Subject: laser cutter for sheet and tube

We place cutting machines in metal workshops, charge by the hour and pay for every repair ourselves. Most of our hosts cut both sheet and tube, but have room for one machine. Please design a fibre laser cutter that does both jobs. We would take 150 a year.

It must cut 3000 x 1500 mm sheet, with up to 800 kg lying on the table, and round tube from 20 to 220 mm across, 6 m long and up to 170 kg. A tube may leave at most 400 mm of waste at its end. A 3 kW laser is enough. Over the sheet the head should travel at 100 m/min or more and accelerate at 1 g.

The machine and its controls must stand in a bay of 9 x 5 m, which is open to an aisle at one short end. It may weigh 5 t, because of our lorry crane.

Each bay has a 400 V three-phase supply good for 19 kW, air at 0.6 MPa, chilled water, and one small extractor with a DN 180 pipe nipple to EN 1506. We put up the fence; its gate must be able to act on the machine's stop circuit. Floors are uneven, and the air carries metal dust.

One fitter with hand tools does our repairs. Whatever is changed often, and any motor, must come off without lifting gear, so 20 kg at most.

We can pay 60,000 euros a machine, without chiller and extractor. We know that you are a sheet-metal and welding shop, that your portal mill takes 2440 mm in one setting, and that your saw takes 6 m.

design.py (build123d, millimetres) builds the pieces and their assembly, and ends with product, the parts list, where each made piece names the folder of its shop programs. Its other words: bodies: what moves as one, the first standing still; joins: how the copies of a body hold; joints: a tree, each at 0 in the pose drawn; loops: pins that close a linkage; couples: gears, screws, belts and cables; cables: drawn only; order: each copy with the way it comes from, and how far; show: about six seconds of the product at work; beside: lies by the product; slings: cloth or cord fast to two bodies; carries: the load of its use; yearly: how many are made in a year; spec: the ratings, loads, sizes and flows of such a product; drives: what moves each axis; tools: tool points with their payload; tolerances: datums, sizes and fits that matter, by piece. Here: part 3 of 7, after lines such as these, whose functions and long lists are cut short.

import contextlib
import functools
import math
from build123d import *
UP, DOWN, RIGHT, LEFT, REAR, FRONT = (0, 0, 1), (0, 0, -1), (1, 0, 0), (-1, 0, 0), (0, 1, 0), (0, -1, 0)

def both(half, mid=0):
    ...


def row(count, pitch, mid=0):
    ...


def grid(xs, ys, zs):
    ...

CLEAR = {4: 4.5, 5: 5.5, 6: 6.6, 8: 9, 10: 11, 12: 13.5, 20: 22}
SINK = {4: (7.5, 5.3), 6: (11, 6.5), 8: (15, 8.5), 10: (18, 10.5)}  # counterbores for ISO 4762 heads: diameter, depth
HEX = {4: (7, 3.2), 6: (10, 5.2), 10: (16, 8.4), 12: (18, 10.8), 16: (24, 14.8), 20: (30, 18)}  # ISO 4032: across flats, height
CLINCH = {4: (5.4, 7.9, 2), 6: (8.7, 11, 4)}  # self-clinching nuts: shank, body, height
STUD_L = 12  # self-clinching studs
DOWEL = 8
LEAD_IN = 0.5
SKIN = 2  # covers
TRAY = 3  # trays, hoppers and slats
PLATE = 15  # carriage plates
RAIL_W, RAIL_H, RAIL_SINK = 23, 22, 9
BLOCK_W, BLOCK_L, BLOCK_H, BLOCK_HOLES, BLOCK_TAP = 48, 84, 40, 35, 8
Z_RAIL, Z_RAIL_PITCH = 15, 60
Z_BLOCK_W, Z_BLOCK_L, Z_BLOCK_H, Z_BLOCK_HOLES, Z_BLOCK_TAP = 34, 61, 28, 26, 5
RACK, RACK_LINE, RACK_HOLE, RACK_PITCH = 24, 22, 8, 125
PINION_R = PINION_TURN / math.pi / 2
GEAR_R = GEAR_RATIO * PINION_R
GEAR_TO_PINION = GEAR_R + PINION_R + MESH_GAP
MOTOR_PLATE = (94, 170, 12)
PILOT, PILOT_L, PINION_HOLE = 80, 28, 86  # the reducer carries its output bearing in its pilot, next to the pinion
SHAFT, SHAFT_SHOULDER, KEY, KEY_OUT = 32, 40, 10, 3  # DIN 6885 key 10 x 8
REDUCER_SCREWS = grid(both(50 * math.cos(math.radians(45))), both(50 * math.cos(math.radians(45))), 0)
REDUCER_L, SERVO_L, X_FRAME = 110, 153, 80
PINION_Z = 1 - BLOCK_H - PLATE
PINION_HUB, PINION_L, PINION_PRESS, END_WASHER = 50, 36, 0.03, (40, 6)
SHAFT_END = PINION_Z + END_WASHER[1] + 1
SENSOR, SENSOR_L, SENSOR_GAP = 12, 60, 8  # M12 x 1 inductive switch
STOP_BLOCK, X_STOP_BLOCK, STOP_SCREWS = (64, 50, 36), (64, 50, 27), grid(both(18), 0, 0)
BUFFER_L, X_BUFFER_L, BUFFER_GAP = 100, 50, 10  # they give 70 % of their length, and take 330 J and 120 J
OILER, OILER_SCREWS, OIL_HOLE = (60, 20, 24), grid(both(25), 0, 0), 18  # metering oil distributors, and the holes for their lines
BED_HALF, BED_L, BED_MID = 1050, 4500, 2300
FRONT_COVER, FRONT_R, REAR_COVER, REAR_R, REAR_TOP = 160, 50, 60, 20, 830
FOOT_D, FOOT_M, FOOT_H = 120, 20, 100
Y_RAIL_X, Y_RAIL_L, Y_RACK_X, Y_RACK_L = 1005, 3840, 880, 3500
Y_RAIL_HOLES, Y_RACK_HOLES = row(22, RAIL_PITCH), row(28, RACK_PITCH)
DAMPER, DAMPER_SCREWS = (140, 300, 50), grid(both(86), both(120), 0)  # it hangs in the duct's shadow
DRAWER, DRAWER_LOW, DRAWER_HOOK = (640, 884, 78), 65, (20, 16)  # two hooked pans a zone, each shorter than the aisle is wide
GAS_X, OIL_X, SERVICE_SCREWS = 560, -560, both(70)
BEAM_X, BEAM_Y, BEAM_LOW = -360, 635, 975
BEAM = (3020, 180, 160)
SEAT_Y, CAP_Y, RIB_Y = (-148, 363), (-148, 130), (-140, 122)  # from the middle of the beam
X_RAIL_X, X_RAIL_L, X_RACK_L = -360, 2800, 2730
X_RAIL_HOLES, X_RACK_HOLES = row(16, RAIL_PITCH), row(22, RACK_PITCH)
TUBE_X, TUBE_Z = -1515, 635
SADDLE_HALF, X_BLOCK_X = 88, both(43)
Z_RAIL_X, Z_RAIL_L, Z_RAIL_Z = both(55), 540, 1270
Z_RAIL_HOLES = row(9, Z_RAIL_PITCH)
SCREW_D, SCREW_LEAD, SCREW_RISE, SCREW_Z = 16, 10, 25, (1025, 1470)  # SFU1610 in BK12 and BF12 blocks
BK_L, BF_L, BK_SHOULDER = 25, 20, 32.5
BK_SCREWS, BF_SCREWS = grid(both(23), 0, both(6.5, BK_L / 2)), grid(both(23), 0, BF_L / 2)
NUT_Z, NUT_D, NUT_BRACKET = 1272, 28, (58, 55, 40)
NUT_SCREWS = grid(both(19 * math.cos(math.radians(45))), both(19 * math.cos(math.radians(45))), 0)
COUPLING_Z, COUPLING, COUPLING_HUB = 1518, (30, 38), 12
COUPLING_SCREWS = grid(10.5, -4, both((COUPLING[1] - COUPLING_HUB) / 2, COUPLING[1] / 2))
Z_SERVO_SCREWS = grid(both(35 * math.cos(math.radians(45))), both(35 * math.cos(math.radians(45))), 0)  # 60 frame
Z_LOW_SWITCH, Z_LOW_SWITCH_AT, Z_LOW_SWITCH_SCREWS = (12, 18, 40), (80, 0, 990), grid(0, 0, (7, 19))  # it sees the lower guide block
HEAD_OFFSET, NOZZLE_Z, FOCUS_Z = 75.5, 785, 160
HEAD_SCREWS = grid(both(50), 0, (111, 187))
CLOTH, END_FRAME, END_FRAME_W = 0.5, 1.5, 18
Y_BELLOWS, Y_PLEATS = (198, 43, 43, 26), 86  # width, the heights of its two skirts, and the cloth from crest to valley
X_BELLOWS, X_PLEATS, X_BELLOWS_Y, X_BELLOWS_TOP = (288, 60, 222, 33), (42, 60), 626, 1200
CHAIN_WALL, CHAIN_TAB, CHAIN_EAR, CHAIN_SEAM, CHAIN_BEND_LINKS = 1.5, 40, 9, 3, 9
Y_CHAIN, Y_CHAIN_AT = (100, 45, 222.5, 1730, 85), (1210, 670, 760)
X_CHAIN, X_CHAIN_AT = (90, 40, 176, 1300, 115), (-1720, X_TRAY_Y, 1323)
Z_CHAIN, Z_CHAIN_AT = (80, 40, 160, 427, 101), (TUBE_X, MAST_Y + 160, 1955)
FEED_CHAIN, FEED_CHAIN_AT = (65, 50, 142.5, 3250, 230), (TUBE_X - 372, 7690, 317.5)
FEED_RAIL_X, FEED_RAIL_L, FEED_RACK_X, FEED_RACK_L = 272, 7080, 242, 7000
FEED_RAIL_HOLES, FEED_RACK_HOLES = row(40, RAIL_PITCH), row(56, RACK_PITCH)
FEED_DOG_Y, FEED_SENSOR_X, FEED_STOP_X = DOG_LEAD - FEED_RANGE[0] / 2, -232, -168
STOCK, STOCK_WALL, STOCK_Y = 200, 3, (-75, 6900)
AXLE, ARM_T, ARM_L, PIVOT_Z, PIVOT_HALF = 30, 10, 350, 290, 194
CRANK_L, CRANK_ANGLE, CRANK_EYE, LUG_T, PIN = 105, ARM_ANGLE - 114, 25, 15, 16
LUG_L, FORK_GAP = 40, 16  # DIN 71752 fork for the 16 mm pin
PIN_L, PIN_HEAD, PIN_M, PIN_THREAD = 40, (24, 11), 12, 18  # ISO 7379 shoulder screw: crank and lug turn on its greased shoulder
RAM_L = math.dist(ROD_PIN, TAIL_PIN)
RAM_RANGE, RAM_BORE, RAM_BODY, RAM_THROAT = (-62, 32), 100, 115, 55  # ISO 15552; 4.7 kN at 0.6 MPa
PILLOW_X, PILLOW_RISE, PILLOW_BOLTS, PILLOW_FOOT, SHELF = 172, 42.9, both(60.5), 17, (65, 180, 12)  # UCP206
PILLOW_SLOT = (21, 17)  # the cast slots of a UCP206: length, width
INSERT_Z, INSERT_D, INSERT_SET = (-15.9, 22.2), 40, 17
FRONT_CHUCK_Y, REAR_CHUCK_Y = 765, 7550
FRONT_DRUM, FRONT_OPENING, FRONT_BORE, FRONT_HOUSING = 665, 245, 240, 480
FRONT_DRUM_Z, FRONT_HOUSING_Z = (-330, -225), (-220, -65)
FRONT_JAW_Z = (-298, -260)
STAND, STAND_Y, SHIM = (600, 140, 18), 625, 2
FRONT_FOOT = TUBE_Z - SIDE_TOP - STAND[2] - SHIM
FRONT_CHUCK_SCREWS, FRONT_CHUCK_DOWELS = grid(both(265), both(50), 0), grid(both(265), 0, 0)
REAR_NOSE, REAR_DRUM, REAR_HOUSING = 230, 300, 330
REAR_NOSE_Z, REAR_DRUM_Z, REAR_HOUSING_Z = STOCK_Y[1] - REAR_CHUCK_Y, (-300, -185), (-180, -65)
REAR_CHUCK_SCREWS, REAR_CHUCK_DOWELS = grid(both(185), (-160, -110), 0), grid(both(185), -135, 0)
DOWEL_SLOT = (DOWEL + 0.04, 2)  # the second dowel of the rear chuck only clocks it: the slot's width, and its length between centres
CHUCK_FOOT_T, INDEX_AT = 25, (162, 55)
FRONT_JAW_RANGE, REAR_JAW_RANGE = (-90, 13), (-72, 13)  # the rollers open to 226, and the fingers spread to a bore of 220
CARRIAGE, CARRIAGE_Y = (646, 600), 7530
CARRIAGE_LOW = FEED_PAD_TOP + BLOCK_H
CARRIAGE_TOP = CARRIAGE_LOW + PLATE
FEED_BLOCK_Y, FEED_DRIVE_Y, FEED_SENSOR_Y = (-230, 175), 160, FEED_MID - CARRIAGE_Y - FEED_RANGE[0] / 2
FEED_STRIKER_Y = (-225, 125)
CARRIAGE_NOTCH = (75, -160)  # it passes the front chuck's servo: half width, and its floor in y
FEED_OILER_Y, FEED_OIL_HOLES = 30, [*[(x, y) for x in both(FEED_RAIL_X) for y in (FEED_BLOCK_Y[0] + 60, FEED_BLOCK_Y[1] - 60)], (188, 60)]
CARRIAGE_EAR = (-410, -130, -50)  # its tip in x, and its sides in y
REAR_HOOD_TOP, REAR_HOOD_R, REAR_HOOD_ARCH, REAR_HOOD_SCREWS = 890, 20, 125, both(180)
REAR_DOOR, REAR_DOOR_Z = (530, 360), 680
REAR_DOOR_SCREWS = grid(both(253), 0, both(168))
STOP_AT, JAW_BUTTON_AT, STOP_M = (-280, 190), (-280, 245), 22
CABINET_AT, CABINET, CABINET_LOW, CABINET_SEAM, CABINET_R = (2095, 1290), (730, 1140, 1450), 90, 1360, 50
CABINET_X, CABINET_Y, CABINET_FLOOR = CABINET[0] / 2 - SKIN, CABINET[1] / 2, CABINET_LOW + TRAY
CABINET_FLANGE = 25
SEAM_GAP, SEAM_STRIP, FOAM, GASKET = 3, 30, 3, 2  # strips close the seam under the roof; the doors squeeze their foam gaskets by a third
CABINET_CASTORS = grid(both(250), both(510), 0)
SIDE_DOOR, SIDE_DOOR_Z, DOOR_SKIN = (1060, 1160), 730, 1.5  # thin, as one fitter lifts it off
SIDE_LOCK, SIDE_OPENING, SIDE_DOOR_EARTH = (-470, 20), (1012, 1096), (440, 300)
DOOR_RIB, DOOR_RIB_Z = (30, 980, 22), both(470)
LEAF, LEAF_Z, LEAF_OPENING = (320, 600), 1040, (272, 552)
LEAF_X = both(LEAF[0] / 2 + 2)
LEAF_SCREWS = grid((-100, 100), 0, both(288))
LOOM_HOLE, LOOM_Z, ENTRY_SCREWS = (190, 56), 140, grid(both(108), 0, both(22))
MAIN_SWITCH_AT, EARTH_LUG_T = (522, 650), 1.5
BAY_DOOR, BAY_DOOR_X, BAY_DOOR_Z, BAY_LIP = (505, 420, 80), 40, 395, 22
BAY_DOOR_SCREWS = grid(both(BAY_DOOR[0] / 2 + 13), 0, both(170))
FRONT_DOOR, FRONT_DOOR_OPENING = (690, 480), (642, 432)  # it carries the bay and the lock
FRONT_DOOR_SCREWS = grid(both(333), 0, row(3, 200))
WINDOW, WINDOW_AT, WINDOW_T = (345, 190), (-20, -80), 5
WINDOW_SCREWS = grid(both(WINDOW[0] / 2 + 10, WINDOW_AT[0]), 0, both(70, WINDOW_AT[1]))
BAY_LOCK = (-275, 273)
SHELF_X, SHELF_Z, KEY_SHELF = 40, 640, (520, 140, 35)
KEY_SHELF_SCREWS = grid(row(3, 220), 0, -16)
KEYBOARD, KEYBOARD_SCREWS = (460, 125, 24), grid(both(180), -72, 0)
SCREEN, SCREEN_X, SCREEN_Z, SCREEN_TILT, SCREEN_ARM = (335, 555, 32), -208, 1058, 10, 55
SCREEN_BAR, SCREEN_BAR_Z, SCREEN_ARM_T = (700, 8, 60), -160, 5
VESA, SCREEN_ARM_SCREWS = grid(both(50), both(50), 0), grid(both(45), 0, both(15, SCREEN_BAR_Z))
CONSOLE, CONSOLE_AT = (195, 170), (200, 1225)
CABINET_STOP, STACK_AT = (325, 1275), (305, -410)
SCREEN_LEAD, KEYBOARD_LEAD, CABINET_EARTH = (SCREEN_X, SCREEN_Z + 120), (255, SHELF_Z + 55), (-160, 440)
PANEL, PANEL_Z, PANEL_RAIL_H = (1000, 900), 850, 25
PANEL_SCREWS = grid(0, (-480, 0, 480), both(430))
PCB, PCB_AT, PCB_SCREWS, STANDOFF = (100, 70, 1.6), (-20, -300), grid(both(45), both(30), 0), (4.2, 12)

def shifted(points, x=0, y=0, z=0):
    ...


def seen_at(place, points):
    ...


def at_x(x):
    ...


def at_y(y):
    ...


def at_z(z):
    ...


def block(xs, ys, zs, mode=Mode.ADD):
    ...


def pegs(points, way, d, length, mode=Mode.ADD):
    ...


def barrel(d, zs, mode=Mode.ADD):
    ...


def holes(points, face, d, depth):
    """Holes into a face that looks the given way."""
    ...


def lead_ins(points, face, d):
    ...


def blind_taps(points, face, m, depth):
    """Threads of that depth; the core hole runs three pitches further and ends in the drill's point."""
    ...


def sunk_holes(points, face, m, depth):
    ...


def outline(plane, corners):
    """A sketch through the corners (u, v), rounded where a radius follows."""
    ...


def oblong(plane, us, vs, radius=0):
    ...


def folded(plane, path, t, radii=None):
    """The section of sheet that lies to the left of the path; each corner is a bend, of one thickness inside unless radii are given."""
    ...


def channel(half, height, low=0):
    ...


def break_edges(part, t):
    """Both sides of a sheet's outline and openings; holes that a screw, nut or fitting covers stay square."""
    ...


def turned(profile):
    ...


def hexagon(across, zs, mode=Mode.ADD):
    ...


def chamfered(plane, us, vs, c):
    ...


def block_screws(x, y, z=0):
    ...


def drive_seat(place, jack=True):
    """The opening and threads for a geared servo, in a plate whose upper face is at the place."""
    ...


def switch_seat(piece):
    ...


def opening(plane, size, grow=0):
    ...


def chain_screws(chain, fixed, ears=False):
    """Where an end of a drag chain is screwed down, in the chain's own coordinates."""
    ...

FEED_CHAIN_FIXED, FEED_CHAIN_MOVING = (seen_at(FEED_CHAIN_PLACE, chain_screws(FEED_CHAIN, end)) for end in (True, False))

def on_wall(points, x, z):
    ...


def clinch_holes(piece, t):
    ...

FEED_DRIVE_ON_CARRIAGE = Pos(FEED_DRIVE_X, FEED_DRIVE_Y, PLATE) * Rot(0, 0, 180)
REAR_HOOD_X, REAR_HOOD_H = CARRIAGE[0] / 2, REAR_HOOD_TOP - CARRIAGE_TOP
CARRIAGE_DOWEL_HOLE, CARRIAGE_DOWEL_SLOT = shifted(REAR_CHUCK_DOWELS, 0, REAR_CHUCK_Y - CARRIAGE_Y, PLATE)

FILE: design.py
def make_carriage_plate():
    x, y, (tip, ear0, ear1), (gap, floor) = CARRIAGE[0] / 2, CARRIAGE[1] / 2, CARRIAGE_EAR, CARRIAGE_NOTCH
    with BuildPart() as part:
        extrude(outline(at_z(0), [(-x, -y), (-gap, -y), (-gap, floor, 8), (gap, floor, 8), (gap, -y), (x, -y), (x, y), (-x, y),
                                  (-x, ear1), (tip, ear1, 8), (tip, ear0, 8), (-x, ear0)]), PLATE)
        break_edges(part, PLATE)
        holes([p for bx in both(FEED_RAIL_X) for by in FEED_BLOCK_Y for p in block_screws(bx, by, PLATE)], UP, CLEAR[6], PLATE)
        drive_seat(FEED_DRIVE_ON_CARRIAGE)
        holes(shifted(REAR_CHUCK_SCREWS, 0, REAR_CHUCK_Y - CARRIAGE_Y, PLATE), UP, 10, PLATE)
        holes([CARRIAGE_DOWEL_HOLE], UP, DOWEL, PLATE)
        with BuildSketch(Plane(CARRIAGE_DOWEL_SLOT)):
            SlotCenterToCenter(DOWEL_SLOT[1], DOWEL_SLOT[0])
        extrude(amount=-PLATE, mode=Mode.SUBTRACT)
        switch_seat("Carriage plate")
        holes([p for at in FEED_STRIKER_Y for p in shifted(STOP_SCREWS, FEED_STOP_X, at, PLATE)], UP, 10, PLATE)
        holes(shifted(OILER_SCREWS, 0, FEED_OILER_Y, PLATE), UP, 4, PLATE)
        holes([(*at, PLATE) for at in FEED_OIL_HOLES], UP, OIL_HOLE, PLATE)
        blind_taps(shifted(FEED_CHAIN_MOVING, -TUBE_X, -CARRIAGE_Y, -CARRIAGE_LOW), UP, 4, 8)
        for edge, face in zip(both(x), (LEFT, RIGHT)):
            blind_taps(grid(edge, REAR_HOOD_SCREWS, PLATE / 2), face, 5, 12)
    return part.part


REAR_WINDOW, REAR_WINDOW_AT = (90, 70, 15), (-195, 55)


def make_rear_hood():
    half, low = REAR_HOOD_X + SKIN, 1 - PLATE
    with BuildPart() as part:
        extrude(folded(at_y(0), channel(half, low - REAR_HOOD_H, REAR_HOOD_H)[::-1], SKIN, [REAR_HOOD_R - SKIN] * 2), CARRIAGE[1] / 2, both=True)
        block((-half, -REAR_HOOD_X), (CARRIAGE_EAR[1] - 3, CARRIAGE_EAR[2] + 3), (low, 2), Mode.SUBTRACT)
        extrude(opening(at_x(-half).shift_origin((-half, *REAR_WINDOW_AT)), REAR_WINDOW), SKIN, dir=RIGHT, mode=Mode.SUBTRACT)
        holes([(*at, REAR_HOOD_H) for at in (STOP_AT, JAW_BUTTON_AT)], UP, STOP_M + 0.5, SKIN)
        for x, face in zip(both(half), (LEFT, RIGHT)):
            holes(grid(x, REAR_HOOD_SCREWS, -PLATE / 2), face, CLEAR[5], SKIN)
        break_edges(part, SKIN)
    return part.part


def rear_hood_wall():
    x, top, r = REAR_HOOD_X, REAR_HOOD_H - SKIN, REAR_HOOD_R - SKIN + 0.5
    extrude(outline(at_y(0), [(-x, 0), (x, 0), (x, top, r), (-x, top, r)]), SKIN / 2, both=True)


def make_rear_hood_front():
    with BuildPart() as part:
        rear_hood_wall()
        holes([(0, -SKIN / 2, TUBE_Z - CARRIAGE_TOP)], FRONT, 2 * REAR_HOOD_ARCH, SKIN)
        block(both(REAR_HOOD_ARCH), both(SKIN), (0, TUBE_Z - CARRIAGE_TOP), Mode.SUBTRACT)
        break_edges(part, SKIN)
    return part.part


def make_rear_hood_back():
    z = REAR_DOOR_Z - CARRIAGE_TOP
    with BuildPart() as part:
        rear_hood_wall()
        extrude(oblong(at_y(0), both(REAR_DOOR[0] / 2 - 24), both(REAR_DOOR[1] / 2 - 24, z), 10), SKIN, both=True, mode=Mode.SUBTRACT)
        clinch_holes("Rear hood back", SKIN)
        break_edges(part, SKIN)
    return part.part


def make_rear_hood_door():
    with BuildPart() as part:
        extrude(oblong(at_y(0), both(REAR_DOOR[0] / 2), both(REAR_DOOR[1] / 2), 8), SKIN, dir=REAR)
        holes(REAR_DOOR_SCREWS, FRONT, CLEAR[4], SKIN)
        break_edges(part, SKIN)
    return part.part


# ---------------------------------------------------------------- cabinet
def make_cabinet_floor():
    with BuildPart() as part:
        block(both(CABINET_X + SKIN), both(CABINET_Y), (0, TRAY))
        holes(CABINET_CASTORS, DOWN, CLEAR[12], TRAY)
        clinch_holes("Cabinet floor", TRAY)
        break_edges(part, TRAY)
    return part.part


def cabinet_side():
    block(both(SKIN / 2), both(CABINET_Y), (0, CABINET_SEAM - SEAM_GAP - CABINET_FLOOR))


def make_seam_strip():
    with BuildPart() as part:
        block(both(SKIN / 2), both(CABINET_Y - CABINET_FLANGE - 0.5), both(SEAM_STRIP / 2))
    return part.part


def make_cabinet_left_side():
    with BuildPart() as part:
        cabinet_side()
        holes([(SKIN / 2, MAIN_SWITCH_AT[0], MAIN_SWITCH_AT[1] - CABINET_FLOOR)], RIGHT, STOP_M + 0.5, SKIN)
        break_edges(part, SKIN)
    return part.part


def make_cabinet_right_side():
    z = SIDE_DOOR_Z - CABINET_FLOOR
    with BuildPart() as part:
        cabinet_side()
        extrude(oblong(at_x(0), both(SIDE_OPENING[0] / 2), both(SIDE_OPENING[1] / 2, z), 15), SKIN, both=True, mode=Mode.SUBTRACT)
        break_edges(part, SKIN)
    return part.part


def make_cabinet_door():
    with BuildPart() as part:
        extrude(oblong(at_x(0), both(SIDE_DOOR[0] / 2), both(SIDE_DOOR[1] / 2), 15), DOOR_SKIN, dir=RIGHT)
        holes([(0, *SIDE_LOCK)], LEFT, STOP_M + 0.5, DOOR_SKIN)
        break_edges(part, DOOR_SKIN)
    return part.part


def make_door_rib():
    foot, length, web = DOOR_RIB
    with BuildPart() as part:
        extrude(folded(at_y(0), [(0, -foot), (0, 0), (-web, 0)], SKIN), length / 2, both=True)
    return part.part


def cabinet_wall():
    """Its face lies on y = 0, and z is measured from the cabinet's floor."""
    extrude(folded(at_z(0), channel(CABINET_X, CABINET_FLANGE), SKIN), CABINET_SEAM - CABINET_FLOOR, dir=UP)


def wall_opening(size, x, z, radius):
    extrude(oblong(at_y(0), both(size[0] / 2, x), both(size[1] / 2, z - CABINET_FLOOR), radius), SKIN, dir=REAR, mode=Mode.SUBTRACT)


def make_cabinet_front():
    with BuildPart() as part:
        cabinet_wall()
        wall_opening(FRONT_DOOR_OPENING, 0, BAY_DOOR_Z, 10)
        wall_opening((CONSOLE[0] - 36, CONSOLE[1] - 36), *CONSOLE_AT, 5)
        clinch_holes("Cabinet front", SKIN)
        holes(on_wall(SCREEN_ARM_SCREWS, SCREEN_X, SCREEN_Z), FRONT, CLEAR[5], SKIN)
        holes([(x, 0, z - CABINET_FLOOR) for x, z in (CABINET_STOP, SCREEN_LEAD, KEYBOARD_LEAD)], FRONT, STOP_M + 0.5, SKIN)
        break_edges(part, SKIN)
    return part.part


def make_cabinet_back():
    with BuildPart() as part:
        cabinet_wall()
        for x in LEAF_X:
            wall_opening(LEAF_OPENING, x, LEAF_Z, 10)
        wall_opening([size + 6 for size in LOOM_HOLE], 0, LOOM_Z, 23)
        clinch_holes("Cabinet back", SKIN)
        break_edges(part, SKIN)
    return part.part


def make_cabinet_leaf():
    with BuildPart() as part:
        extrude(oblong(at_y(0), both(LEAF[0] / 2), both(LEAF[1] / 2), 6), SKIN, dir=REAR)
        holes(LEAF_SCREWS, FRONT, CLEAR[4], SKIN)
        break_edges(part, SKIN)
    return part.part


def make_cabinet_roof():
    height = CABINET[2] - CABINET_SEAM
    with BuildPart() as part:
        extrude(folded(at_x(0), channel(CABINET_Y, -height, height)[::-1], SKIN, [CABINET_R - SKIN] * 2), CABINET_X, both=True)
        holes([(*STACK_AT, height)], UP, STOP_M + 0.5, SKIN)
        break_edges(part, SKIN)
    return part.part


def make_roof_cheek():
    height = CABINET[2] - CABINET_SEAM
    with BuildPart() as part:
        extrude(outline(at_x(0), [(-CABINET_Y, 0), (CABINET_Y, 0), (CABINET_Y, height, CABINET_R), (-CABINET_Y, height, CABINET_R)]), SKIN / 2, both=True)
        break_edges(part, SKIN)
    return part.part


def make_front_door():
    """Its back lies on y = 0."""
    with BuildPart() as part:
        extrude(opening(at_y(0), (*FRONT_DOOR, 6)), SKIN, dir=FRONT)
        extrude(oblong(at_y(0), both(BAY_DOOR[0] / 2 - 10, BAY_DOOR_X), both(BAY_DOOR[1] / 2 - 10), 10), SKIN, dir=FRONT, mode=Mode.SUBTRACT)
        holes(FRONT_DOOR_SCREWS, REAR, CLEAR[4], SKIN)
        holes([(BAY_LOCK[0], 0, BAY_LOCK[1] - BAY_DOOR_Z)], REAR, STOP_M + 0.5, SKIN)
        clinch_holes("Front door", SKIN)
        break_edges(part, SKIN)
    return part.part


def make_bay_door():
    """It lies face down, with a lip at each side. The slits at its corners are welded shut"""
    w, h, depth = BAY_DOOR
    relief, lip = 2 * SKIN + 0.5, w / 2 + BAY_LIP
    with BuildPart() as part:
        hat = [(-lip, depth - SKIN), (-w / 2, depth - SKIN), (-w / 2, 0), (w / 2, 0), (w / 2, depth - SKIN), (lip, depth - SKIN)]
        extrude(folded(at_y(0), hat, SKIN), h / 2 - relief, both=True)
        extrude(folded(at_x(0), channel(h / 2, depth), SKIN), w / 2 - relief, both=True)
        extrude(oblong(at_z(0), both(WINDOW[0] / 2, -WINDOW_AT[0]), both(WINDOW[1] / 2, WINDOW_AT[1]), 8), SKIN, mode=Mode.SUBTRACT)
        clinch_holes("Bay door", SKIN)
        holes([(x, z, depth) for x, y, z in BAY_DOOR_SCREWS], UP, CLEAR[4], SKIN)
        break_edges(part, SKIN)
    return part.part


def make_bay_window():
    with BuildPart() as part:
        extrude(oblong(at_y(0), both(WINDOW[0] / 2 + 20, WINDOW_AT[0]), both(WINDOW[1] / 2 + 20, WINDOW_AT[1]), 8), WINDOW_T, dir=REAR)
        holes(WINDOW_SCREWS, FRONT, CLEAR[4], WINDOW_T)
    return part.part


def make_keyboard_shelf():
    w, depth, lip = KEY_SHELF
    with BuildPart() as part:
        extrude(folded(at_x(0), [(-depth, 0), (0, 0), (0, lip)], TRAY), w / 2, both=True)
        fillet(part.edges().filter_by(Axis.Z).group_by(Axis.Y)[0], 15)
        holes(shifted(KEY_SHELF_SCREWS, z=lip), REAR, CLEAR[4], TRAY)
        holes(KEYBOARD_SCREWS, DOWN, CLEAR[4], TRAY)
        break_edges(part, TRAY)
    return part.part


def screen_place():
    """The middle of the screen's back, from the arm's origin on the cabinet's face."""
    return Pos(0, -SCREEN_ARM, 0) * Rot(90 - SCREEN_TILT, 0, 0)


def make_screen_arm():
    up = Vector(math.sin(math.radians(SCREEN_TILT)), math.cos(math.radians(SCREEN_TILT)))
    tip, knee = [(p.X, p.Y) for p in (Vector(-SCREEN_ARM, 0) + up * 70, Vector(-SCREEN_ARM, 0) - up * 100)]
    with BuildPart() as part:
        extrude(folded(at_x(0), [tip, knee, (-SCREEN_ARM_T, knee[1]), (-SCREEN_ARM_T, SCREEN_BAR_Z - 35)], SCREEN_ARM_T), 68, both=True)
        holes(seen_at(screen_place(), VESA), (0, -up.Y, up.X), CLEAR[4], SCREEN_ARM_T)
        holes(SCREEN_ARM_SCREWS, REAR, 5, SCREEN_ARM_T)
    return part.part


def make_screen_bar():
    """Inside the front wall, it carries the screen's arm out to both corners."""
    length, t, height = SCREEN_BAR
    with BuildPart() as part:
        block(both(length / 2), (0, t), both(height / 2))
        holes(shifted(SCREEN_ARM_SCREWS, SCREEN_X, 0, -SCREEN_BAR_Z), FRONT, CLEAR[5], t)
    return part.part


def make_panel_rail():
    with BuildPart() as part:
        extrude(folded(at_y(0), [(0, 50), (0, 16), (PANEL_RAIL_H - SKIN, 16), (PANEL_RAIL_H - SKIN, -16)], SKIN), PANEL[0] / 2, both=True)
        clinch_holes("Panel rail", SKIN)
    return part.part


def make_mounting_panel():
    with BuildPart() as part:
        extrude(oblong(at_x(0), both(PANEL[0] / 2), both(PANEL[1] / 2), 5), TRAY, dir=RIGHT)
        holes(PANEL_SCREWS, LEFT, CLEAR[4], TRAY)
        clinch_holes("Mounting panel", TRAY)
        holes([(0, PCB_AT[0] + x, PCB_AT[1] + y) for x, y, z in PCB_SCREWS], LEFT, STANDOFF[0], TRAY)
    return part.part


def make_signal_board():
    """Fuses the 24 V for the cooler's fan and the stack light, and switches the three lamps for the motion controller"""
    w, h, t = PCB
    with BuildPart() as part:
        extrude(oblong(at_z(0), both(w / 2), both(h / 2), 2), t)
        holes(PCB_SCREWS, DOWN, 3.2, t)
    return part.part


# ---------------------------------------------------------------- standard parts
def shank(m, length):
    turned([(0, 0), (m / 2, 0), (m / 2, 0.6 - length), (m / 2 - 0.6, -length), (0, -length)])


@functools.cache
def make_cap_screw(m, length):
    head = {4: 7, 5: 8.5, 6: 10, 8: 13, 10: 16, 12: 18}[m]
    with BuildPart() as part:
        shank(m, length)
        barrel(head, (0, m))
        hexagon({4: 3, 5: 4, 6: 5, 8: 6, 10: 8, 12: 10}[m], (0.45 * m, m), Mode.SUBTRACT)
    return part.part


@functools.cache
def make_button_screw(m, length):
    head, height = {3: 5.7, 4: 7.6, 5: 9.5, 6: 10.5}[m] / 2, 0.55 * m
    with BuildPart() as part:
        shank(m, length)
        turned([(0, 0), (head, 0), (head, 0.15 * height), (0.9 * head, 0.4 * height), (0.4 * head, height), (0, height)])
        hexagon(0.6 * m, (0.4 * height, height), Mode.SUBTRACT)
    return part.part


def make_hex_bolt(m, length):
    with BuildPart() as part:
        shank(m, length)
        hexagon(HEX[m][0], (0, {10: 6.4, 20: 12.5}[m]))
    return part.part


def make_shoulder_screw():
    d, height = PIN_HEAD
    with BuildPart() as part:
        shank(PIN_M, PIN_L + PIN_THREAD)
        turned([(0, -PIN_L), (PIN / 2 - LEAD_IN, -PIN_L), (PIN / 2, LEAD_IN - PIN_L), (PIN / 2, 0), (d / 2, 0), (d / 2, height), (0, height)])
        hexagon(8, (0.45 * height, height), Mode.SUBTRACT)
    return part.part


def make_sunk_screw(m, length):
    """The top of its head is z = 0."""
    with BuildPart() as part:
        shank(m, length)
        turned([(0, 0), (1.12 * m, 0), (m / 2, -0.62 * m), (0, -0.62 * m)])
        hexagon(5 * m / 8, (-0.4 * m, 0), Mode.SUBTRACT)
    return part.part

def make_set_screw(m, length):
    with BuildPart() as part:
        shank(m, length)
        hexagon(m / 2, (-0.5 * m, 0), Mode.SUBTRACT)
    return part.part


def make_nut(m, height=None):
    across, full = HEX[m]
    with BuildPart() as part:
        hexagon(across, (0, height or full))
        barrel(m, (0, height or full), Mode.SUBTRACT)
    return part.part


def make_locking_nut(m):
    across, height = HEX[m]
    with BuildPart() as part:
        hexagon(across, (0, height))
        barrel(0.9 * across, (height, height + max(0.3 * m, 1.8)))
        barrel(m, (0, 2 * m), Mode.SUBTRACT)
    return part.part


def make_washer(bore, outside, t):
    with BuildPart() as part:
        barrel(outside, (0, t))
        barrel(bore, (0, t), Mode.SUBTRACT)
    return part.part


def make_clinch_nut(m):
    shank_d, body, height = CLINCH[m]
    with BuildPart() as part:
        turned([(m / 2, -0.9), (shank_d / 2, -0.9), (shank_d / 2, 0), (body / 2, 0), (body / 2, height), (m / 2, height)])
    return part.part


def make_clinch_stud(m):
    with BuildPart() as part:
        turned([(0, 0), (m / 2, 0), (m / 2, STUD_L - 0.6), (m / 2 - 0.6, STUD_L), (0, STUD_L)])
    return part.part


def make_standoff():
    with BuildPart() as part:
        barrel(STANDOFF[0], (0, STANDOFF[1]))
        barrel(3, (0, STANDOFF[1]), Mode.SUBTRACT)
    return part.part


def make_dowel(length):
    r = DOWEL / 2
    with BuildPart() as part:
        turned([(0, 0), (r - 0.8, 0), (r, 0.8), (r, length - 0.8), (r - 0.8, length), (0, length)])
    return part.part


def make_levelling_foot():
    with BuildPart() as part:
        turned([(0, 0), (FOOT_D / 2, 0), (FOOT_D / 2, 8), (20, 16), (FOOT_M / 2, 16), (FOOT_M / 2, FOOT_H), (0, FOOT_H)])
    return part.part


def castor(height, wheel):
    """Swivel castor with an M12 stem; its plate is at z = 0."""
    with BuildPart() as part:
        barrel(12, (0, 18))
        barrel(0.7 * wheel, (-8, 0))
        for y in both(14):
            extrude(outline(at_y(y), [(-0.3 * wheel, -6), (0.3 * wheel, -6), (0.4 * wheel, wheel / 2 - height - 6), (0, wheel / 2 - height - 6)]), 2, both=True)
        with Locations(Plane((0.2 * wheel, 0, wheel / 2 - height), x_dir=DOWN, z_dir=REAR)):
            Cylinder(wheel / 2, 25)
    return part.part


def make_drawer_castor():
    return castor(DRAWER_LOW, 50)


def make_cabinet_castor():
    return castor(CABINET_LOW, 75)


def make_z_buffer():
    with BuildPart() as part:
        turned([(0, -12), (4, -12), (4, 0), (12.5, 0), (12.5, 27, 3), (0, 27)])
    return part.part


def buffer(stop, length):
    """Its steel back, with an M8 thread, lies on z = 0."""
    with BuildPart() as part:
        extrude(oblong(at_z(0), both(stop[0] / 2), both(stop[2] / 2 - 1), 3), length)
        blind_taps([(0, 0, 0)], DOWN, 8, 14)
    return part.part


def make_buffer():
    return buffer(STOP_BLOCK, BUFFER_L)


def make_x_buffer():
    return buffer(X_STOP_BLOCK, X_BUFFER_L)


def make_flat_switch():
    w, depth, length = Z_LOW_SWITCH
    with BuildPart() as part:
        block(both(w / 2), (-depth, 0), (0, length))
        holes(Z_LOW_SWITCH_SCREWS, REAR, CLEAR[4], depth)
    return part.part


def make_oil_distributor():
    length, w, h = OILER
    with BuildPart() as part:
        block(both(length / 2), both(w / 2), (0, h / 2))
        block(both(length / 2 - 10), both(w / 2), (0, h))
        holes(OILER_SCREWS, DOWN, CLEAR[4], h)
    return part.part


def make_proximity_switch():
    """Its sensing face is at z = 0."""
    with BuildPart() as part:
        barrel(SENSOR, (0, SENSOR_L - 6))
        barrel(9, (SENSOR_L - 6, SENSOR_L))
    return part.part


# ---------------------------------------------------------------- guides, racks and drives
def rail_section(w, h, waist, play=0):
    half = [(w / 2 + play, 0), (w / 2 + play, 0.3 * h), (w / 2 - waist + play, 0.42 * h), (w / 2 - waist + play, 0.58 * h), (w / 2 + play, 0.7 * h), (w / 2 + play, h + play)]
    return outline(at_y(0), half + [(-x, z) for x, z in half[::-1]])


def rail(length, screws):
    with BuildPart() as part:
        extrude(rail_section(RAIL_W, RAIL_H, 3), length / 2, both=True)
        holes(grid(0, screws, RAIL_H), UP, 7, RAIL_H)
        holes(grid(0, screws, RAIL_H), UP, SINK[6][0], RAIL_SINK)
    return part.part


def make_y_rail():
    return rail(Y_RAIL_L, Y_RAIL_HOLES)


def make_x_rail():
    return rail(X_RAIL_L, X_RAIL_HOLES)


def make_feed_rail():
    return rail(FEED_RAIL_L, FEED_RAIL_HOLES)


def make_z_rail():
    with BuildPart() as part:
        extrude(rail_section(Z_RAIL, Z_RAIL, 2), Z_RAIL_L / 2, both=True)
        sunk_holes(grid(0, Z_RAIL_HOLES, Z_RAIL), UP, 4, Z_RAIL)
    return part.part


BLOCK_THREADS, Z_BLOCK_THREADS = block_screws(0, 0, BLOCK_H), grid(both(Z_BLOCK_HOLES / 2), both(Z_BLOCK_HOLES / 2), Z_BLOCK_H)


@functools.cache
def make_guide_block():
    with BuildPart() as part:
        block(both(BLOCK_W / 2), both(29), (5.5, BLOCK_H))
        block(both(BLOCK_W / 2 - 1), both(BLOCK_L / 2), (5.5, BLOCK_H - 2))  # end caps with wipers
        extrude(rail_section(RAIL_W, RAIL_H, 3, 0.03), BLOCK_L, both=True, mode=Mode.SUBTRACT)
        blind_taps(BLOCK_THREADS, UP, 6, BLOCK_TAP)
    return part.part


def make_z_block():
    with BuildPart() as part:
        block(both(Z_BLOCK_W / 2), both(20), (4.3, Z_BLOCK_H))
        block(both(Z_BLOCK_W / 2 - 1), both(Z_BLOCK_L / 2), (4.3, Z_BLOCK_H - 2))
        extrude(rail_section(Z_RAIL, Z_RAIL, 2, 0.03), Z_BLOCK_L, both=True, mode=Mode.SUBTRACT)
        blind_taps(Z_BLOCK_THREADS, UP, 4, Z_BLOCK_TAP)
    return part.part


def rack(length, screws):
    """Its back is on x = 0, and its teeth look toward +x."""
    with BuildPart() as part:
        block((0, RACK_LINE), both(length / 2), (0, RACK))
        holes(grid(RACK_HOLE, screws, RACK), UP, 7, RACK)
        holes(grid(RACK_HOLE, screws, RACK), UP, SINK[6][0], RAIL_SINK)
    return part.part


def make_y_rack():
    return rack(Y_RACK_L, Y_RACK_HOLES)


def make_x_rack():
    return rack(X_RACK_L, X_RACK_HOLES)


def make_feed_rack():
    return rack(FEED_RACK_L, FEED_RACK_HOLES)


KEY_TOP = SHAFT / 2 + KEY_OUT


@functools.cache
def make_pinion():
    """Shrunk onto the keyed shaft up to its shoulder, and held there by the end washer."""
    with BuildPart() as part:
        barrel(2 * PINION_R, (0, RACK - 2))
        barrel(PINION_HUB, (0, PINION_L))
        barrel(SHAFT - PINION_PRESS, (0, PINION_L), Mode.SUBTRACT)
        barrel(END_WASHER[0] + 1, (0, END_WASHER[1] + 0.5), Mode.SUBTRACT)
        lead_ins([(0, 0, PINION_L)], UP, SHAFT)
        block((0, KEY_TOP + 0.3), both(KEY / 2), (0, PINION_L), Mode.SUBTRACT)
    return part.part


def make_end_washer():
    d, t = END_WASHER
    with BuildPart() as part:
        turned([(CLEAR[8] / 2, t), (CLEAR[8] / 2, 4.46), (8.96, 0), (d / 2, 0), (d / 2, t)])  # countersunk for ISO 10642 M8
    return part.part


# The parts of a geared servo stand on the reducer's flange, with the motor toward +z.
@functools.cache
def make_reducer(frame=130):
    with BuildPart() as part:
        extrude(chamfered(at_z(0), both(45), both(45), 4), 16)
        barrel(PILOT - 0.03, (-PILOT_L, 0))
        barrel(90, (16, REDUCER_L - 25))
        extrude(chamfered(at_z(REDUCER_L - 25), both(frame / 2), both(frame / 2), 8), 25)
        barrel(SHAFT_SHOULDER + 0.1, (-PILOT_L, 30), Mode.SUBTRACT)  # lip seal and taper-roller bearings
        barrel(68, (6 - PILOT_L, 18), Mode.SUBTRACT)
        barrel(72, (30, 80), Mode.SUBTRACT)  # ring gear
        barrel(40.1, (80, REDUCER_L), Mode.SUBTRACT)
        holes(REDUCER_SCREWS, DOWN, 6, 13)
    return part.part


@functools.cache
def make_reducer_output():
    end, shoulder = SHAFT_END - MOTOR_PLATE[2], PINION_Z + PINION_L - MOTOR_PLATE[2]
    with BuildPart() as part:
        barrel(SHAFT, (end, shoulder))
        barrel(SHAFT_SHOULDER, (shoulder, 30.1))
        block((0, KEY_TOP), both(KEY / 2), (end + 2, shoulder - 2))
        blind_taps([(0, 0, end)], DOWN, 8, 19)
        barrel(68, (30.1, 55))  # planet carrier
        pegs([(22 * math.cos(a), 22 * math.sin(a), 55) for a in (math.radians(120 * k) for k in range(3))], UP, 26, 22)
    return part.part


def socket_places(frame):
    """Power and encoder plugs."""
    return grid(frame / 2 + 18, both(13), REDUCER_L + SERVO_L - 14)


@functools.cache
def make_servo(frame=130):
    top = REDUCER_L + SERVO_L
    with BuildPart() as part:
        extrude(chamfered(at_z(REDUCER_L), both(frame / 2), both(frame / 2), 8), 12)
        extrude(chamfered(at_z(REDUCER_L), both(frame / 2), both(frame / 2), 0.2 * frame), SERVO_L - 28)
        barrel(0.8 * frame, (top - 28, top))  # encoder cap
        pegs(socket_places(frame), LEFT, 22, frame / 2)
        barrel(22.1, (REDUCER_L, top - 30), Mode.SUBTRACT)
        barrel(0.55 * frame + 1, (REDUCER_L + 15, top - 42), Mode.SUBTRACT)
    return part.part


@functools.cache
def make_rotor(frame=130):
    top = REDUCER_L + SERVO_L
    with BuildPart() as part:
        barrel(17.5, (55.5, 80))  # sun gear
        barrel(40, (80, REDUCER_L - 0.1))
        barrel(22, (80, top - 30.1))
        barrel(0.55 * frame, (REDUCER_L + 15.1, top - 42.1))
    return part.part


Z_SERVO_L = 140
Z_SOCKETS = grid(both(11), 46, Z_SERVO_L - 14)


def make_z_servo():
    with BuildPart() as part:
        extrude(chamfered(at_z(0), both(30), both(30), 2), 8)
        barrel(49.97, (-3, 0))
        extrude(chamfered(at_z(0), both(30), both(30), 17), Z_SERVO_L)  # motor, brake and encoder
        pegs(Z_SOCKETS, FRONT, 18, 30)
        holes(shifted(Z_SERVO_SCREWS, z=8), UP, CLEAR[5], 8)
        barrel(14.1, (-3, 110), Mode.SUBTRACT)
        barrel(33, (12, 70), Mode.SUBTRACT)
        barrel(45, (85, 90), Mode.SUBTRACT)
    return part.part


def make_z_rotor():
    with BuildPart() as part:
        barrel(14, (-30, 109.9))
        barrel(32, (12.1, 69.9))
        barrel(44, (85.1, 89.9))  # brake disc
    return part.part


def make_coupling():
    """Each hub is slit, and a screw across the slit clamps it on its shaft."""
    d, length = COUPLING
    with BuildPart() as part:
        barrel(d, (0, length))
        barrel(10.02, (0, length / 2), Mode.SUBTRACT)
        barrel(14.02, (length / 2, length), Mode.SUBTRACT)
        for x, y, z in COUPLING_SCREWS:
            block((0, d), both(0.75), both(COUPLING_HUB / 2, z), Mode.SUBTRACT)
            block((0, d), both(d), both(0.5, z + math.copysign(COUPLING_HUB / 2 + 0.5, length / 2 - z)), Mode.SUBTRACT)
        pegs(COUPLING_SCREWS, FRONT, SINK[4][0], d, Mode.SUBTRACT)
        pegs(COUPLING_SCREWS, REAR, CLEAR[4], 4, Mode.SUBTRACT)
        pegs(COUPLING_SCREWS, REAR, 4, d, Mode.SUBTRACT)
    return part.part


SCREW_L = SCREW_Z[1] - SCREW_Z[0]


def make_ball_screw():
    with BuildPart() as part:
        barrel(SCREW_D, (0, SCREW_L))
        barrel(10, (-15, 0))
        barrel(12, (SCREW_L, SCREW_L + BK_L + 14))
        barrel(10, (SCREW_L, SCREW_L + 65))
    return part.part


def make_ball_nut():
    with BuildPart() as part:
        barrel(48, (0, 10))
        block(both(30), both(20), (0, 10), Mode.INTERSECT)
        barrel(NUT_D, (-47, 0))
        barrel(SCREW_D + 0.1, (-47, 10), Mode.SUBTRACT)
        holes(NUT_SCREWS, DOWN, CLEAR[5], 10)
    return part.part


def bearing_block(length, screws):
    block(both(30), (SCREW_RISE - BK_SHOULDER, SCREW_RISE), (0, length))
    block(both(17), (-18, 0), (0, length))
    holes(shifted(screws, y=SCREW_RISE), REAR, CLEAR[6], BK_SHOULDER)


def make_fixed_bearing():
    with BuildPart() as part:
        bearing_block(BK_L, BK_SCREWS)
        barrel(19.1, (0, BK_L), Mode.SUBTRACT)
        barrel(23.1, (4, BK_L - 4), Mode.SUBTRACT)
    return part.part


def make_fixed_bearing_rings():
    with BuildPart() as part:
        barrel(19, (0, BK_L + 0.5))
        barrel(23, (4.03, BK_L - 4.03))
        barrel(12.01, (0, BK_L + 1), Mode.SUBTRACT)
    return part.part


def make_bearing_nut():
    with BuildPart() as part:
        extrude(chamfered(at_z(0), both(9.5), both(9.5), 2), 8)
        barrel(12, (0, 8), Mode.SUBTRACT)
    return part.part


def make_floating_bearing():
    with BuildPart() as part:
        bearing_block(BF_L, BF_SCREWS)
        barrel(10.04, (0, BF_L), Mode.SUBTRACT)
        barrel(20, (BF_L - 6, BF_L), Mode.SUBTRACT)
    return part.part


# ---------------------------------------------------------------- cutting head, on its nozzle's tip
HEAD_BORE, HEAD_TOP, FIBRE_TOP = 34, 364, 480
WATER_PORTS, GAS_PORT, HEAD_SOCKET = grid(52, -10, (160, 288)), (52, 22, 100), (48, 56, 315)


def make_cutting_head():
    with BuildPart() as part:
        extrude(chamfered(at_z(45), both(38), (-36, 34), 12), 230)
        extrude(chamfered(at_z(103), both(38), (34, HEAD_OFFSET), 3), 220)  # focus motor and its driver
        turned([(0, 19), (20, 19), (20, 29), (19, 29), (27, 45), (22.5, 45), (22.5, 337), (17.5, 337), (17.5, 350), (15, HEAD_TOP), (0, HEAD_TOP)])
        for x, y, z in HEAD_SCREWS:
            extrude(oblong(at_y(HEAD_OFFSET), (x * 0.7, x * 1.2), both(9, z), 4), 14, dir=FRONT)
        sunk_holes(shifted(HEAD_SCREWS, y=HEAD_OFFSET - 14), FRONT, 6, 14)
        for x, y, z in [*WATER_PORTS, GAS_PORT]:  # elbows for 8 mm hose
            pegs([(30, y, z - 24)], RIGHT, 11, x - 30)
            pegs([(x, y, z - 31)], UP, 13, 31)
        block((38, 58), both(12, HEAD_SOCKET[1]), (270, HEAD_SOCKET[2] - 12))
        pegs([HEAD_SOCKET], DOWN, 16, 12)
        barrel(HEAD_BORE, (50, 270), Mode.SUBTRACT)
        barrel(12, (19, 50), Mode.SUBTRACT)
        barrel(20, (270, HEAD_TOP), Mode.SUBTRACT)  # QBH socket
    return part.part


def make_head_drawer():
    """The fronts of the focus unit and of the lower window's drawer."""
    with BuildPart() as part:
        extrude(outline(at_y(-36), [(-26, 78), (26, 78), (26, 100), (13, 100), (17, 196), (-17, 196), (-13, 100), (-26, 100)]), 3, dir=FRONT)
        pegs(grid(both(19), -39, 89), FRONT, 12, 9)
    return part.part


def make_nozzle():
    with BuildPart() as part:
        turned([(1, 0), (2.5, 0), (14, 8), (14, 11), (6, 11)])
    return part.part


def make_ceramic_ring():
    with BuildPart() as part:
        turned([(6, 11), (12, 11), (12, 19), (6, 19)])
    return part.part


def make_optic():
    with BuildPart() as part:
        barrel(HEAD_BORE, (0, 5))
    return part.part


def make_focus_lens():
    with BuildPart() as part:
        barrel(HEAD_BORE - 0.1, (-20, 20))
        barrel(28, (-20, -3), Mode.SUBTRACT)
        barrel(28, (3, 20), Mode.SUBTRACT)
    return part.part


def make_fibre_plug():
    with BuildPart() as part:
        turned([(0, 320), (10, 320), (10, HEAD_TOP), (14, HEAD_TOP), (14, 440), (7, FIBRE_TOP), (0, FIBRE_TOP)])
    return part.part


# ---------------------------------------------------------------- chucks and supports
def drive_lug(reach):
    """The bracket behind a chuck's housing that carries its drive and its index switch."""
    for y in both(66):
        block((200, reach), both(22, y), (-66, -PLATE))
    block((INDEX_AT[0] - 12, GEAR_TO_PINION + 52), both(88), (-PLATE, 0))
    drive_seat(Pos(GEAR_TO_PINION, 0, 0), jack=False)
    holes([(*INDEX_AT, 0)], UP, SENSOR, PLATE)


def gear_shroud():
    """Shuts in the teeth of ring gear and pinion; the gear's web stays in view"""
    pinion = [(GEAR_TO_PINION, 0, -64)]
    turned([(GEAR_R + 6, -66), (GEAR_R + 10, -66), (GEAR_R + 10, -26), (GEAR_R - 11, -26), (GEAR_R - 11, -29), (GEAR_R + 6, -29)])
    pegs(pinion, UP, PINION_HOLE + 8, 64 - PLATE)
    pegs(shifted(pinion, z=4), UP, PINION_HOLE, 60, Mode.SUBTRACT)
    barrel(2 * (GEAR_R + 6), (-65, -29), Mode.SUBTRACT)


def ring_gear(spindle):
    barrel(spindle, (-66, -54))
    barrel(2 * GEAR_R, (-54, -32))
    holes([(*INDEX_AT, -32)], UP, SENSOR + 2, 8)  # the mark that the index switch sees


FRONT_AIR, FRONT_VALVES = grid(FRONT_FOOT - 60, (-170, -140), -45)  # the port and the plug of the jaws' valves
REAR_AIR, REAR_VALVES = grid(0, REAR_HOUSING / 2 + 20, (-120, -150))


def make_front_chuck_housing():
    with BuildPart() as part:
        barrel(FRONT_HOUSING, FRONT_HOUSING_Z)
        block((120, FRONT_FOOT), both(205), FRONT_HOUSING_Z)
        block((FRONT_FOOT - CHUCK_FOOT_T, FRONT_FOOT), both(290), FRONT_HOUSING_Z)
        drive_lug(FRONT_FOOT)
        gear_shroud()
        pegs([FRONT_AIR, FRONT_VALVES], DOWN, 16, 22)
        barrel(300.1, FRONT_HOUSING_Z, Mode.SUBTRACT)
        barrel(360.1, both(15.05, sum(FRONT_HOUSING_Z) / 2), Mode.SUBTRACT)  # crossed-roller bearing
        holes([(FRONT_FOOT, x, STAND_Y + y - FRONT_CHUCK_Y) for x, y, z in FRONT_CHUCK_SCREWS], RIGHT, CLEAR[12], CHUCK_FOOT_T)
        holes([(FRONT_FOOT, x, STAND_Y + y - FRONT_CHUCK_Y) for x, y, z in FRONT_CHUCK_DOWELS], RIGHT, DOWEL, CHUCK_FOOT_T)
    return part.part


JAW_STEM, JAW_T, ROLLER = 60, 30, 28


def make_front_chuck():
    (face, back), r = FRONT_DRUM_Z, FRONT_DRUM / 2
    with BuildPart() as part:
        turned([(0, face), (r - 6, face), (r, face + 6), (r, face + 55), (r - 8, face + 55), (r - 8, back), (150, back), (150, -66), (0, -66)])
        barrel(360, both(15, sum(FRONT_HOUSING_Z) / 2))
        ring_gear(300)
        barrel(FRONT_BORE, (face, 0), Mode.SUBTRACT)
        block(both(FRONT_OPENING / 2), both(FRONT_OPENING / 2), (face, face + 8), Mode.SUBTRACT)
        block(both(165), both(165), (face + 8, back - 10), Mode.SUBTRACT)
        block(both(r - 18), both(JAW_STEM / 2 + 0.05), both(JAW_T / 2 + 0.05, FRONT_JAW_Z[0]), Mode.SUBTRACT)
        block(both(JAW_STEM / 2 + 0.05), both(r - 18), both(JAW_T / 2 + 0.05, FRONT_JAW_Z[1]), Mode.SUBTRACT)
        holes([(-205, -195, face)], DOWN, 34, 30)  # for the jaw key
        holes([(150 * math.cos(a), 150 * math.sin(a), -32) for a in (math.radians(30 * k) for k in range(12))], UP, 24, 8)
    return part.part


def make_front_jaw():
    """A roller in its fork; the jaw closes along -x."""
    touch = STOCK / 2 + 0.02
    with BuildPart() as part:
        pegs([(touch + ROLLER / 2, -125, 0)], REAR, ROLLER, 250)
        for y in both(131):
            block((touch + 4, 150), both(7, y), both(JAW_T / 2))
        block((132, 150), both(131), both(JAW_T / 2))
        block((150, 300), both(JAW_STEM / 2), both(JAW_T / 2))
    return part.part


def make_rear_chuck_housing():
    foot = CARRIAGE_TOP - TUBE_Z
    with BuildPart() as part:
        barrel(REAR_HOUSING, REAR_HOUSING_Z)
        block(both(140), (foot, -60), REAR_HOUSING_Z)
        block(both(205), (foot, foot + CHUCK_FOOT_T), REAR_HOUSING_Z)
        block((120, 260), both(88), (-85, -65))
        drive_lug(260)
        pegs([REAR_AIR, REAR_VALVES], FRONT, 16, 24)
        barrel(140.1, REAR_HOUSING_Z, Mode.SUBTRACT)
        barrel(200.1, both(15.05, sum(REAR_HOUSING_Z) / 2), Mode.SUBTRACT)  # crossed-roller bearing
        holes([(x, foot, y) for x, y, z in REAR_CHUCK_SCREWS], FRONT, CLEAR[10], CHUCK_FOOT_T)
        holes([(x, foot, y) for x, y, z in REAR_CHUCK_DOWELS], FRONT, DOWEL, CHUCK_FOOT_T)
    return part.part


def make_rear_chuck():
    with BuildPart() as part:
        barrel(REAR_NOSE, (REAR_NOSE_Z, REAR_DRUM_Z[0]))
        barrel(REAR_DRUM, REAR_DRUM_Z)
        barrel(140, (REAR_DRUM_Z[1], -66))
        barrel(200, both(15, sum(REAR_HOUSING_Z) / 2))
        ring_gear(140)
        for a, b in ((both(REAR_NOSE), both(8.05)), (both(8.05), both(REAR_NOSE))):  # slideways of the jaws
            block(a, b, (REAR_NOSE_Z, REAR_NOSE_Z + 40.05), Mode.SUBTRACT)
    return part.part


def make_rear_jaw():
    """Its finger grips large tube from inside and small tube from outside."""
    touch = STOCK / 2 - STOCK_WALL - 0.02
    with BuildPart() as part:
        block((touch - 15, REAR_NOSE / 2 - REAR_JAW_RANGE[1]), both(8), (0.1, 40))
        extrude(outline(at_z(0.1), [(touch - 15, -6), (touch - 3, -6), (touch, 0), (touch - 3, 6), (touch - 15, 6)]), 50, dir=DOWN)
    return part.part


def make_tube_stock():
    with BuildPart() as part:
        barrel(STOCK, (0, STOCK_Y[1] - STOCK_Y[0]))
        barrel(STOCK - 2 * STOCK_WALL, (0, STOCK_Y[1] - STOCK_Y[0]), Mode.SUBTRACT)
    return part.part


def make_pillow_block():
    """On the shaft's axis, which is z; the foot lies toward -y."""
    with BuildPart() as part:
        barrel(82, both(13))
        block(both(82.5), (-PILLOW_RISE, PILLOW_FOOT - PILLOW_RISE), both(24))
        block(both(41), (-PILLOW_RISE, 0), both(13))
        barrel(INSERT_D + 8, both(24), Mode.SUBTRACT)
        barrel(62.1, both(9.55), Mode.SUBTRACT)
        with BuildSketch(at_y(-PILLOW_RISE)):
            with Locations(*grid(PILLOW_BOLTS, 0, 0)):
                SlotOverall(*PILLOW_SLOT)
        extrude(amount=PILLOW_FOOT, dir=REAR, mode=Mode.SUBTRACT)
    return part.part


def make_pillow_insert():
    with BuildPart() as part:
        barrel(INSERT_D, INSERT_Z)
        barrel(62, both(9.5))
        barrel(AXLE + 0.02, INSERT_Z, Mode.SUBTRACT)
        holes([(0, INSERT_D / 2, INSERT_SET)], REAR, 6, 10)
    return part.part


RAM_BARREL = (45, 283)
RAM_PORTS = grid(RAM_BODY / 2 + 18, both(99, sum(RAM_BARREL) / 2), 0)


def clevis(y, way, throat):
    block(both(20), (y, y + way * (throat + 14)), both(18))
    pegs([(-20, y, 0)], RIGHT, 36, 40)
    block(both(FORK_GAP / 2), (y - way * 18, y + way * throat), both(18), Mode.SUBTRACT)
    holes([(20, y, 0)], RIGHT, PIN + 0.1, 40)


def make_air_cylinder():
    """On its tail pin, pushing along +y."""
    with BuildPart() as part:
        clevis(0, 1, 32)
        extrude(oblong(at_y(RAM_BARREL[0]), both(RAM_BODY / 2), both(RAM_BODY / 2), 14), RAM_BARREL[1] - RAM_BARREL[0], dir=REAR)
        pegs(RAM_PORTS, LEFT, 14, 20)
        holes([(0, RAM_BARREL[1], 0)], REAR, 25.1, 70)
        holes([(0, RAM_BARREL[0] + 175, 0)], REAR, RAM_BORE + 0.1, 130)
    return part.part


def make_piston_rod():
    piston = RAM_BARREL[0] + 47 - RAM_RANGE[0]
    with BuildPart() as part:
        clevis(RAM_L, -1, RAM_THROAT)
        pegs([(0, piston, 0)], REAR, 25, RAM_L - RAM_THROAT - 8 - piston)
        pegs([(0, piston, 0)], REAR, RAM_BORE, 30)
    return part.part


# ---------------------------------------------------------------- bellows and drag chains
def bellows(size, length, pleats):
    """Folded cloth along y, with its crests on z = 0 and a frame at each end. The further it is drawn out, the shallower its pleats."""
    half, (left, right, flank) = size[0] / 2, size[1:]

    def band(y, outer, inner):
        return outline(at_y(y), [(outer - half, -left), (outer - half, -outer), (half - outer, -outer), (half - outer, -right),
                                 (half - inner, -right), (half - inner, -inner), (inner - half, -inner), (inner - half, -left)]).face()

    start = END_FRAME + 0.5
    step = (length - 2 * start) / (2 * pleats)
    thick = CLOTH * flank / step
    depth = math.sqrt(flank**2 - step**2) - thick
    folds = [band(start + k * step, depth * (k % 2), depth * (k % 2) + thick) for k in range(2 * pleats + 1)]
    frames = [band(y, 0, END_FRAME_W) for y in (0, END_FRAME, length - END_FRAME, length)]
    with BuildPart() as part:
        loft(frames[:2] + folds + frames[2:], ruled=True)
    return part.part


Y_BELLOWS_ENDS = (FRONT_COVER, BEAM_Y + SEAT_Y[0] - SKIN, BEAM_Y + SEAT_Y[1] + SKIN, BED_L - REAR_COVER)
END_COVER_X = both(BEAM[0] / 2 + SKIN, BEAM_X)
X_BELLOWS_ENDS = (END_COVER_X[0] + SKIN, *both(SADDLE_HALF + SKIN, TUBE_X), END_COVER_X[1] - SKIN)


def make_front_y_bellows():
    return bellows(Y_BELLOWS, Y_BELLOWS_ENDS[1] - Y_BELLOWS_ENDS[0], Y_PLEATS)


def make_rear_y_bellows():
    return bellows(Y_BELLOWS, Y_BELLOWS_ENDS[3] - Y_BELLOWS_ENDS[2], Y_PLEATS)


def make_left_x_bellows():
    return bellows(X_BELLOWS, X_BELLOWS_ENDS[1] - X_BELLOWS_ENDS[0], X_PLEATS[0])


def make_right_x_bellows():
    return bellows(X_BELLOWS, X_BELLOWS_ENDS[3] - X_BELLOWS_ENDS[2], X_PLEATS[1])


def drag_chain(chain, fixed_ears=False, moving_ears=False):
    """A closed carrier that bends about z; both runs point along +x."""
    w, h, r, fixed_run, moving_run = chain

    def band(thick):
        outer, inner = r + thick / 2, r - thick / 2
        with BuildSketch() as sketch:
            with BuildLine():
                Polyline((0, outer), (moving_run, outer), (moving_run, inner), (0, inner))
                ThreePointArc((0, inner), (-inner, 0), (0, -inner))
                Polyline((0, -inner), (fixed_run, -inner), (fixed_run, -outer), (0, -outer))
                ThreePointArc((0, -outer), (-outer, 0), (0, outer))
            make_face()
        return sketch.sketch

    with BuildPart() as part:
        extrude(band(h), w / 2, both=True)
        for fixed, ears, run, middle in ((True, fixed_ears, fixed_run, -r), (False, moving_ears, moving_run, r)):
            if ears:
                block((run - CHAIN_WALL, run), both(h / 2, middle), both(w / 2 + 2 * CHAIN_EAR))
            else:
                block((run, run + CHAIN_TAB), (middle - h / 2, middle - h / 2 + CHAIN_WALL), both(w / 2))
            holes(chain_screws(chain, fixed, ears), RIGHT if ears else FRONT, CLEAR[4], CHAIN_WALL)
        extrude(band(h - 2 * CHAIN_WALL), w / 2 - CHAIN_WALL, both=True, mode=Mode.SUBTRACT)
        link = math.pi * r / CHAIN_BEND_LINKS
        seams = [Rot(0, 0, 180 * (k + 0.5) / CHAIN_BEND_LINKS) * Pos(0, r + h / 2, 0) for k in range(CHAIN_BEND_LINKS)]
        seams += [Pos(link * (k + 0.5), side * (r + h / 2), 0) for side, run in ((1, moving_run), (-1, fixed_run)) for k in range(int(run / link))]
        with Locations(*seams):
            Box(CHAIN_SEAM, 1.5 * h, w, mode=Mode.SUBTRACT)
    return part.part


def make_y_chain():
    return drag_chain(Y_CHAIN)


def make_x_chain():
    return drag_chain(X_CHAIN, moving_ears=True)


def make_z_chain():
    return drag_chain(Z_CHAIN, True, True)


def make_feed_chain():
    return drag_chain(FEED_CHAIN)


# ---------------------------------------------------------------- services and controls
def make_damper():
    """Its flange lies on z = 0, and it opens downward."""
    w, length, depth = DAMPER
    with BuildPart() as part:
        block(both(w / 2 + 25), both(length / 2 + 15), (-4, 0))
        block(both(w / 2 + 2), both(length / 2 + 2), (-depth, 0))
        block(both(w / 2), both(length / 2), (-depth, 0), Mode.SUBTRACT)
        block(both(w / 2), both(length / 2), (-30, -28))  # louvres, shut
        block(both(25), (length / 2, length / 2 + 70), (-depth, -10))  # their air actuator
        holes(DAMPER_SCREWS, UP, CLEAR[4], 4)
    return part.part


def service_plate():
    block(both(85), (-4, 0), (-150, 20))
    holes(grid(SERVICE_SCREWS, 0, 0), REAR, CLEAR[6], 4)


def make_gas_panel():
    """Proportional valve for the cutting gas, and the valve island for supports, dampers and the chucks' air."""
    with BuildPart() as part:
        service_plate()
        block((-75, -15), (-64, -4), (-140, -30))
        for x in row(5, 16, 38):
            block(both(7.5, x), (-54, -4), (-140, -50))
    return part.part


def make_oil_pump():
    with BuildPart() as part:
        service_plate()
        block(both(55), (-110, -4), (-60, -15))
        pegs([(0, -57, -60)], DOWN, 100, 130)
    return part.part


def make_stop_button():
    """22 mm mushroom button; the panel's face is at z = 0."""
    with BuildPart() as part:
        turned([(0, -40), (10, -40), (10, -14), (STOP_M / 2, -14), (STOP_M / 2, 0), (15, 0), (15, 10), (9, 10), (9, 18), (20, 18), (20, 30, 6), (0, 30)])
    return part.part


def make_jaw_button():
    """22 mm flush button that opens and shuts the rear chuck."""
    with BuildPart() as part:
        turned([(0, -40), (10, -40), (10, -14), (STOP_M / 2, -14), (STOP_M / 2, 0), (15, 0), (15, 11, 2), (11, 11), (11, 13), (0, 13)])
    return part.part


def make_main_switch():
    """Its rotary handle and its contact block, to both sides of a 22 mm hole"""
    with BuildPart() as part:
        extrude(oblong(at_z(0), both(32), both(32), 6), 10)
        barrel(50, (10, 18))
        extrude(oblong(at_z(18), both(7), both(28), 5), 16)
        barrel(STOP_M, (-14, 0))
        barrel(20, (-45, -14))
    return part.part


def make_cable_gland():
    with BuildPart() as part:
        hexagon(24, (0, 4))
        turned([(0, -14), (STOP_M / 2, -14), (STOP_M / 2, 12, 4), (0, 12)])
        barrel(6.5, (-14, 12), Mode.SUBTRACT)
    return part.part
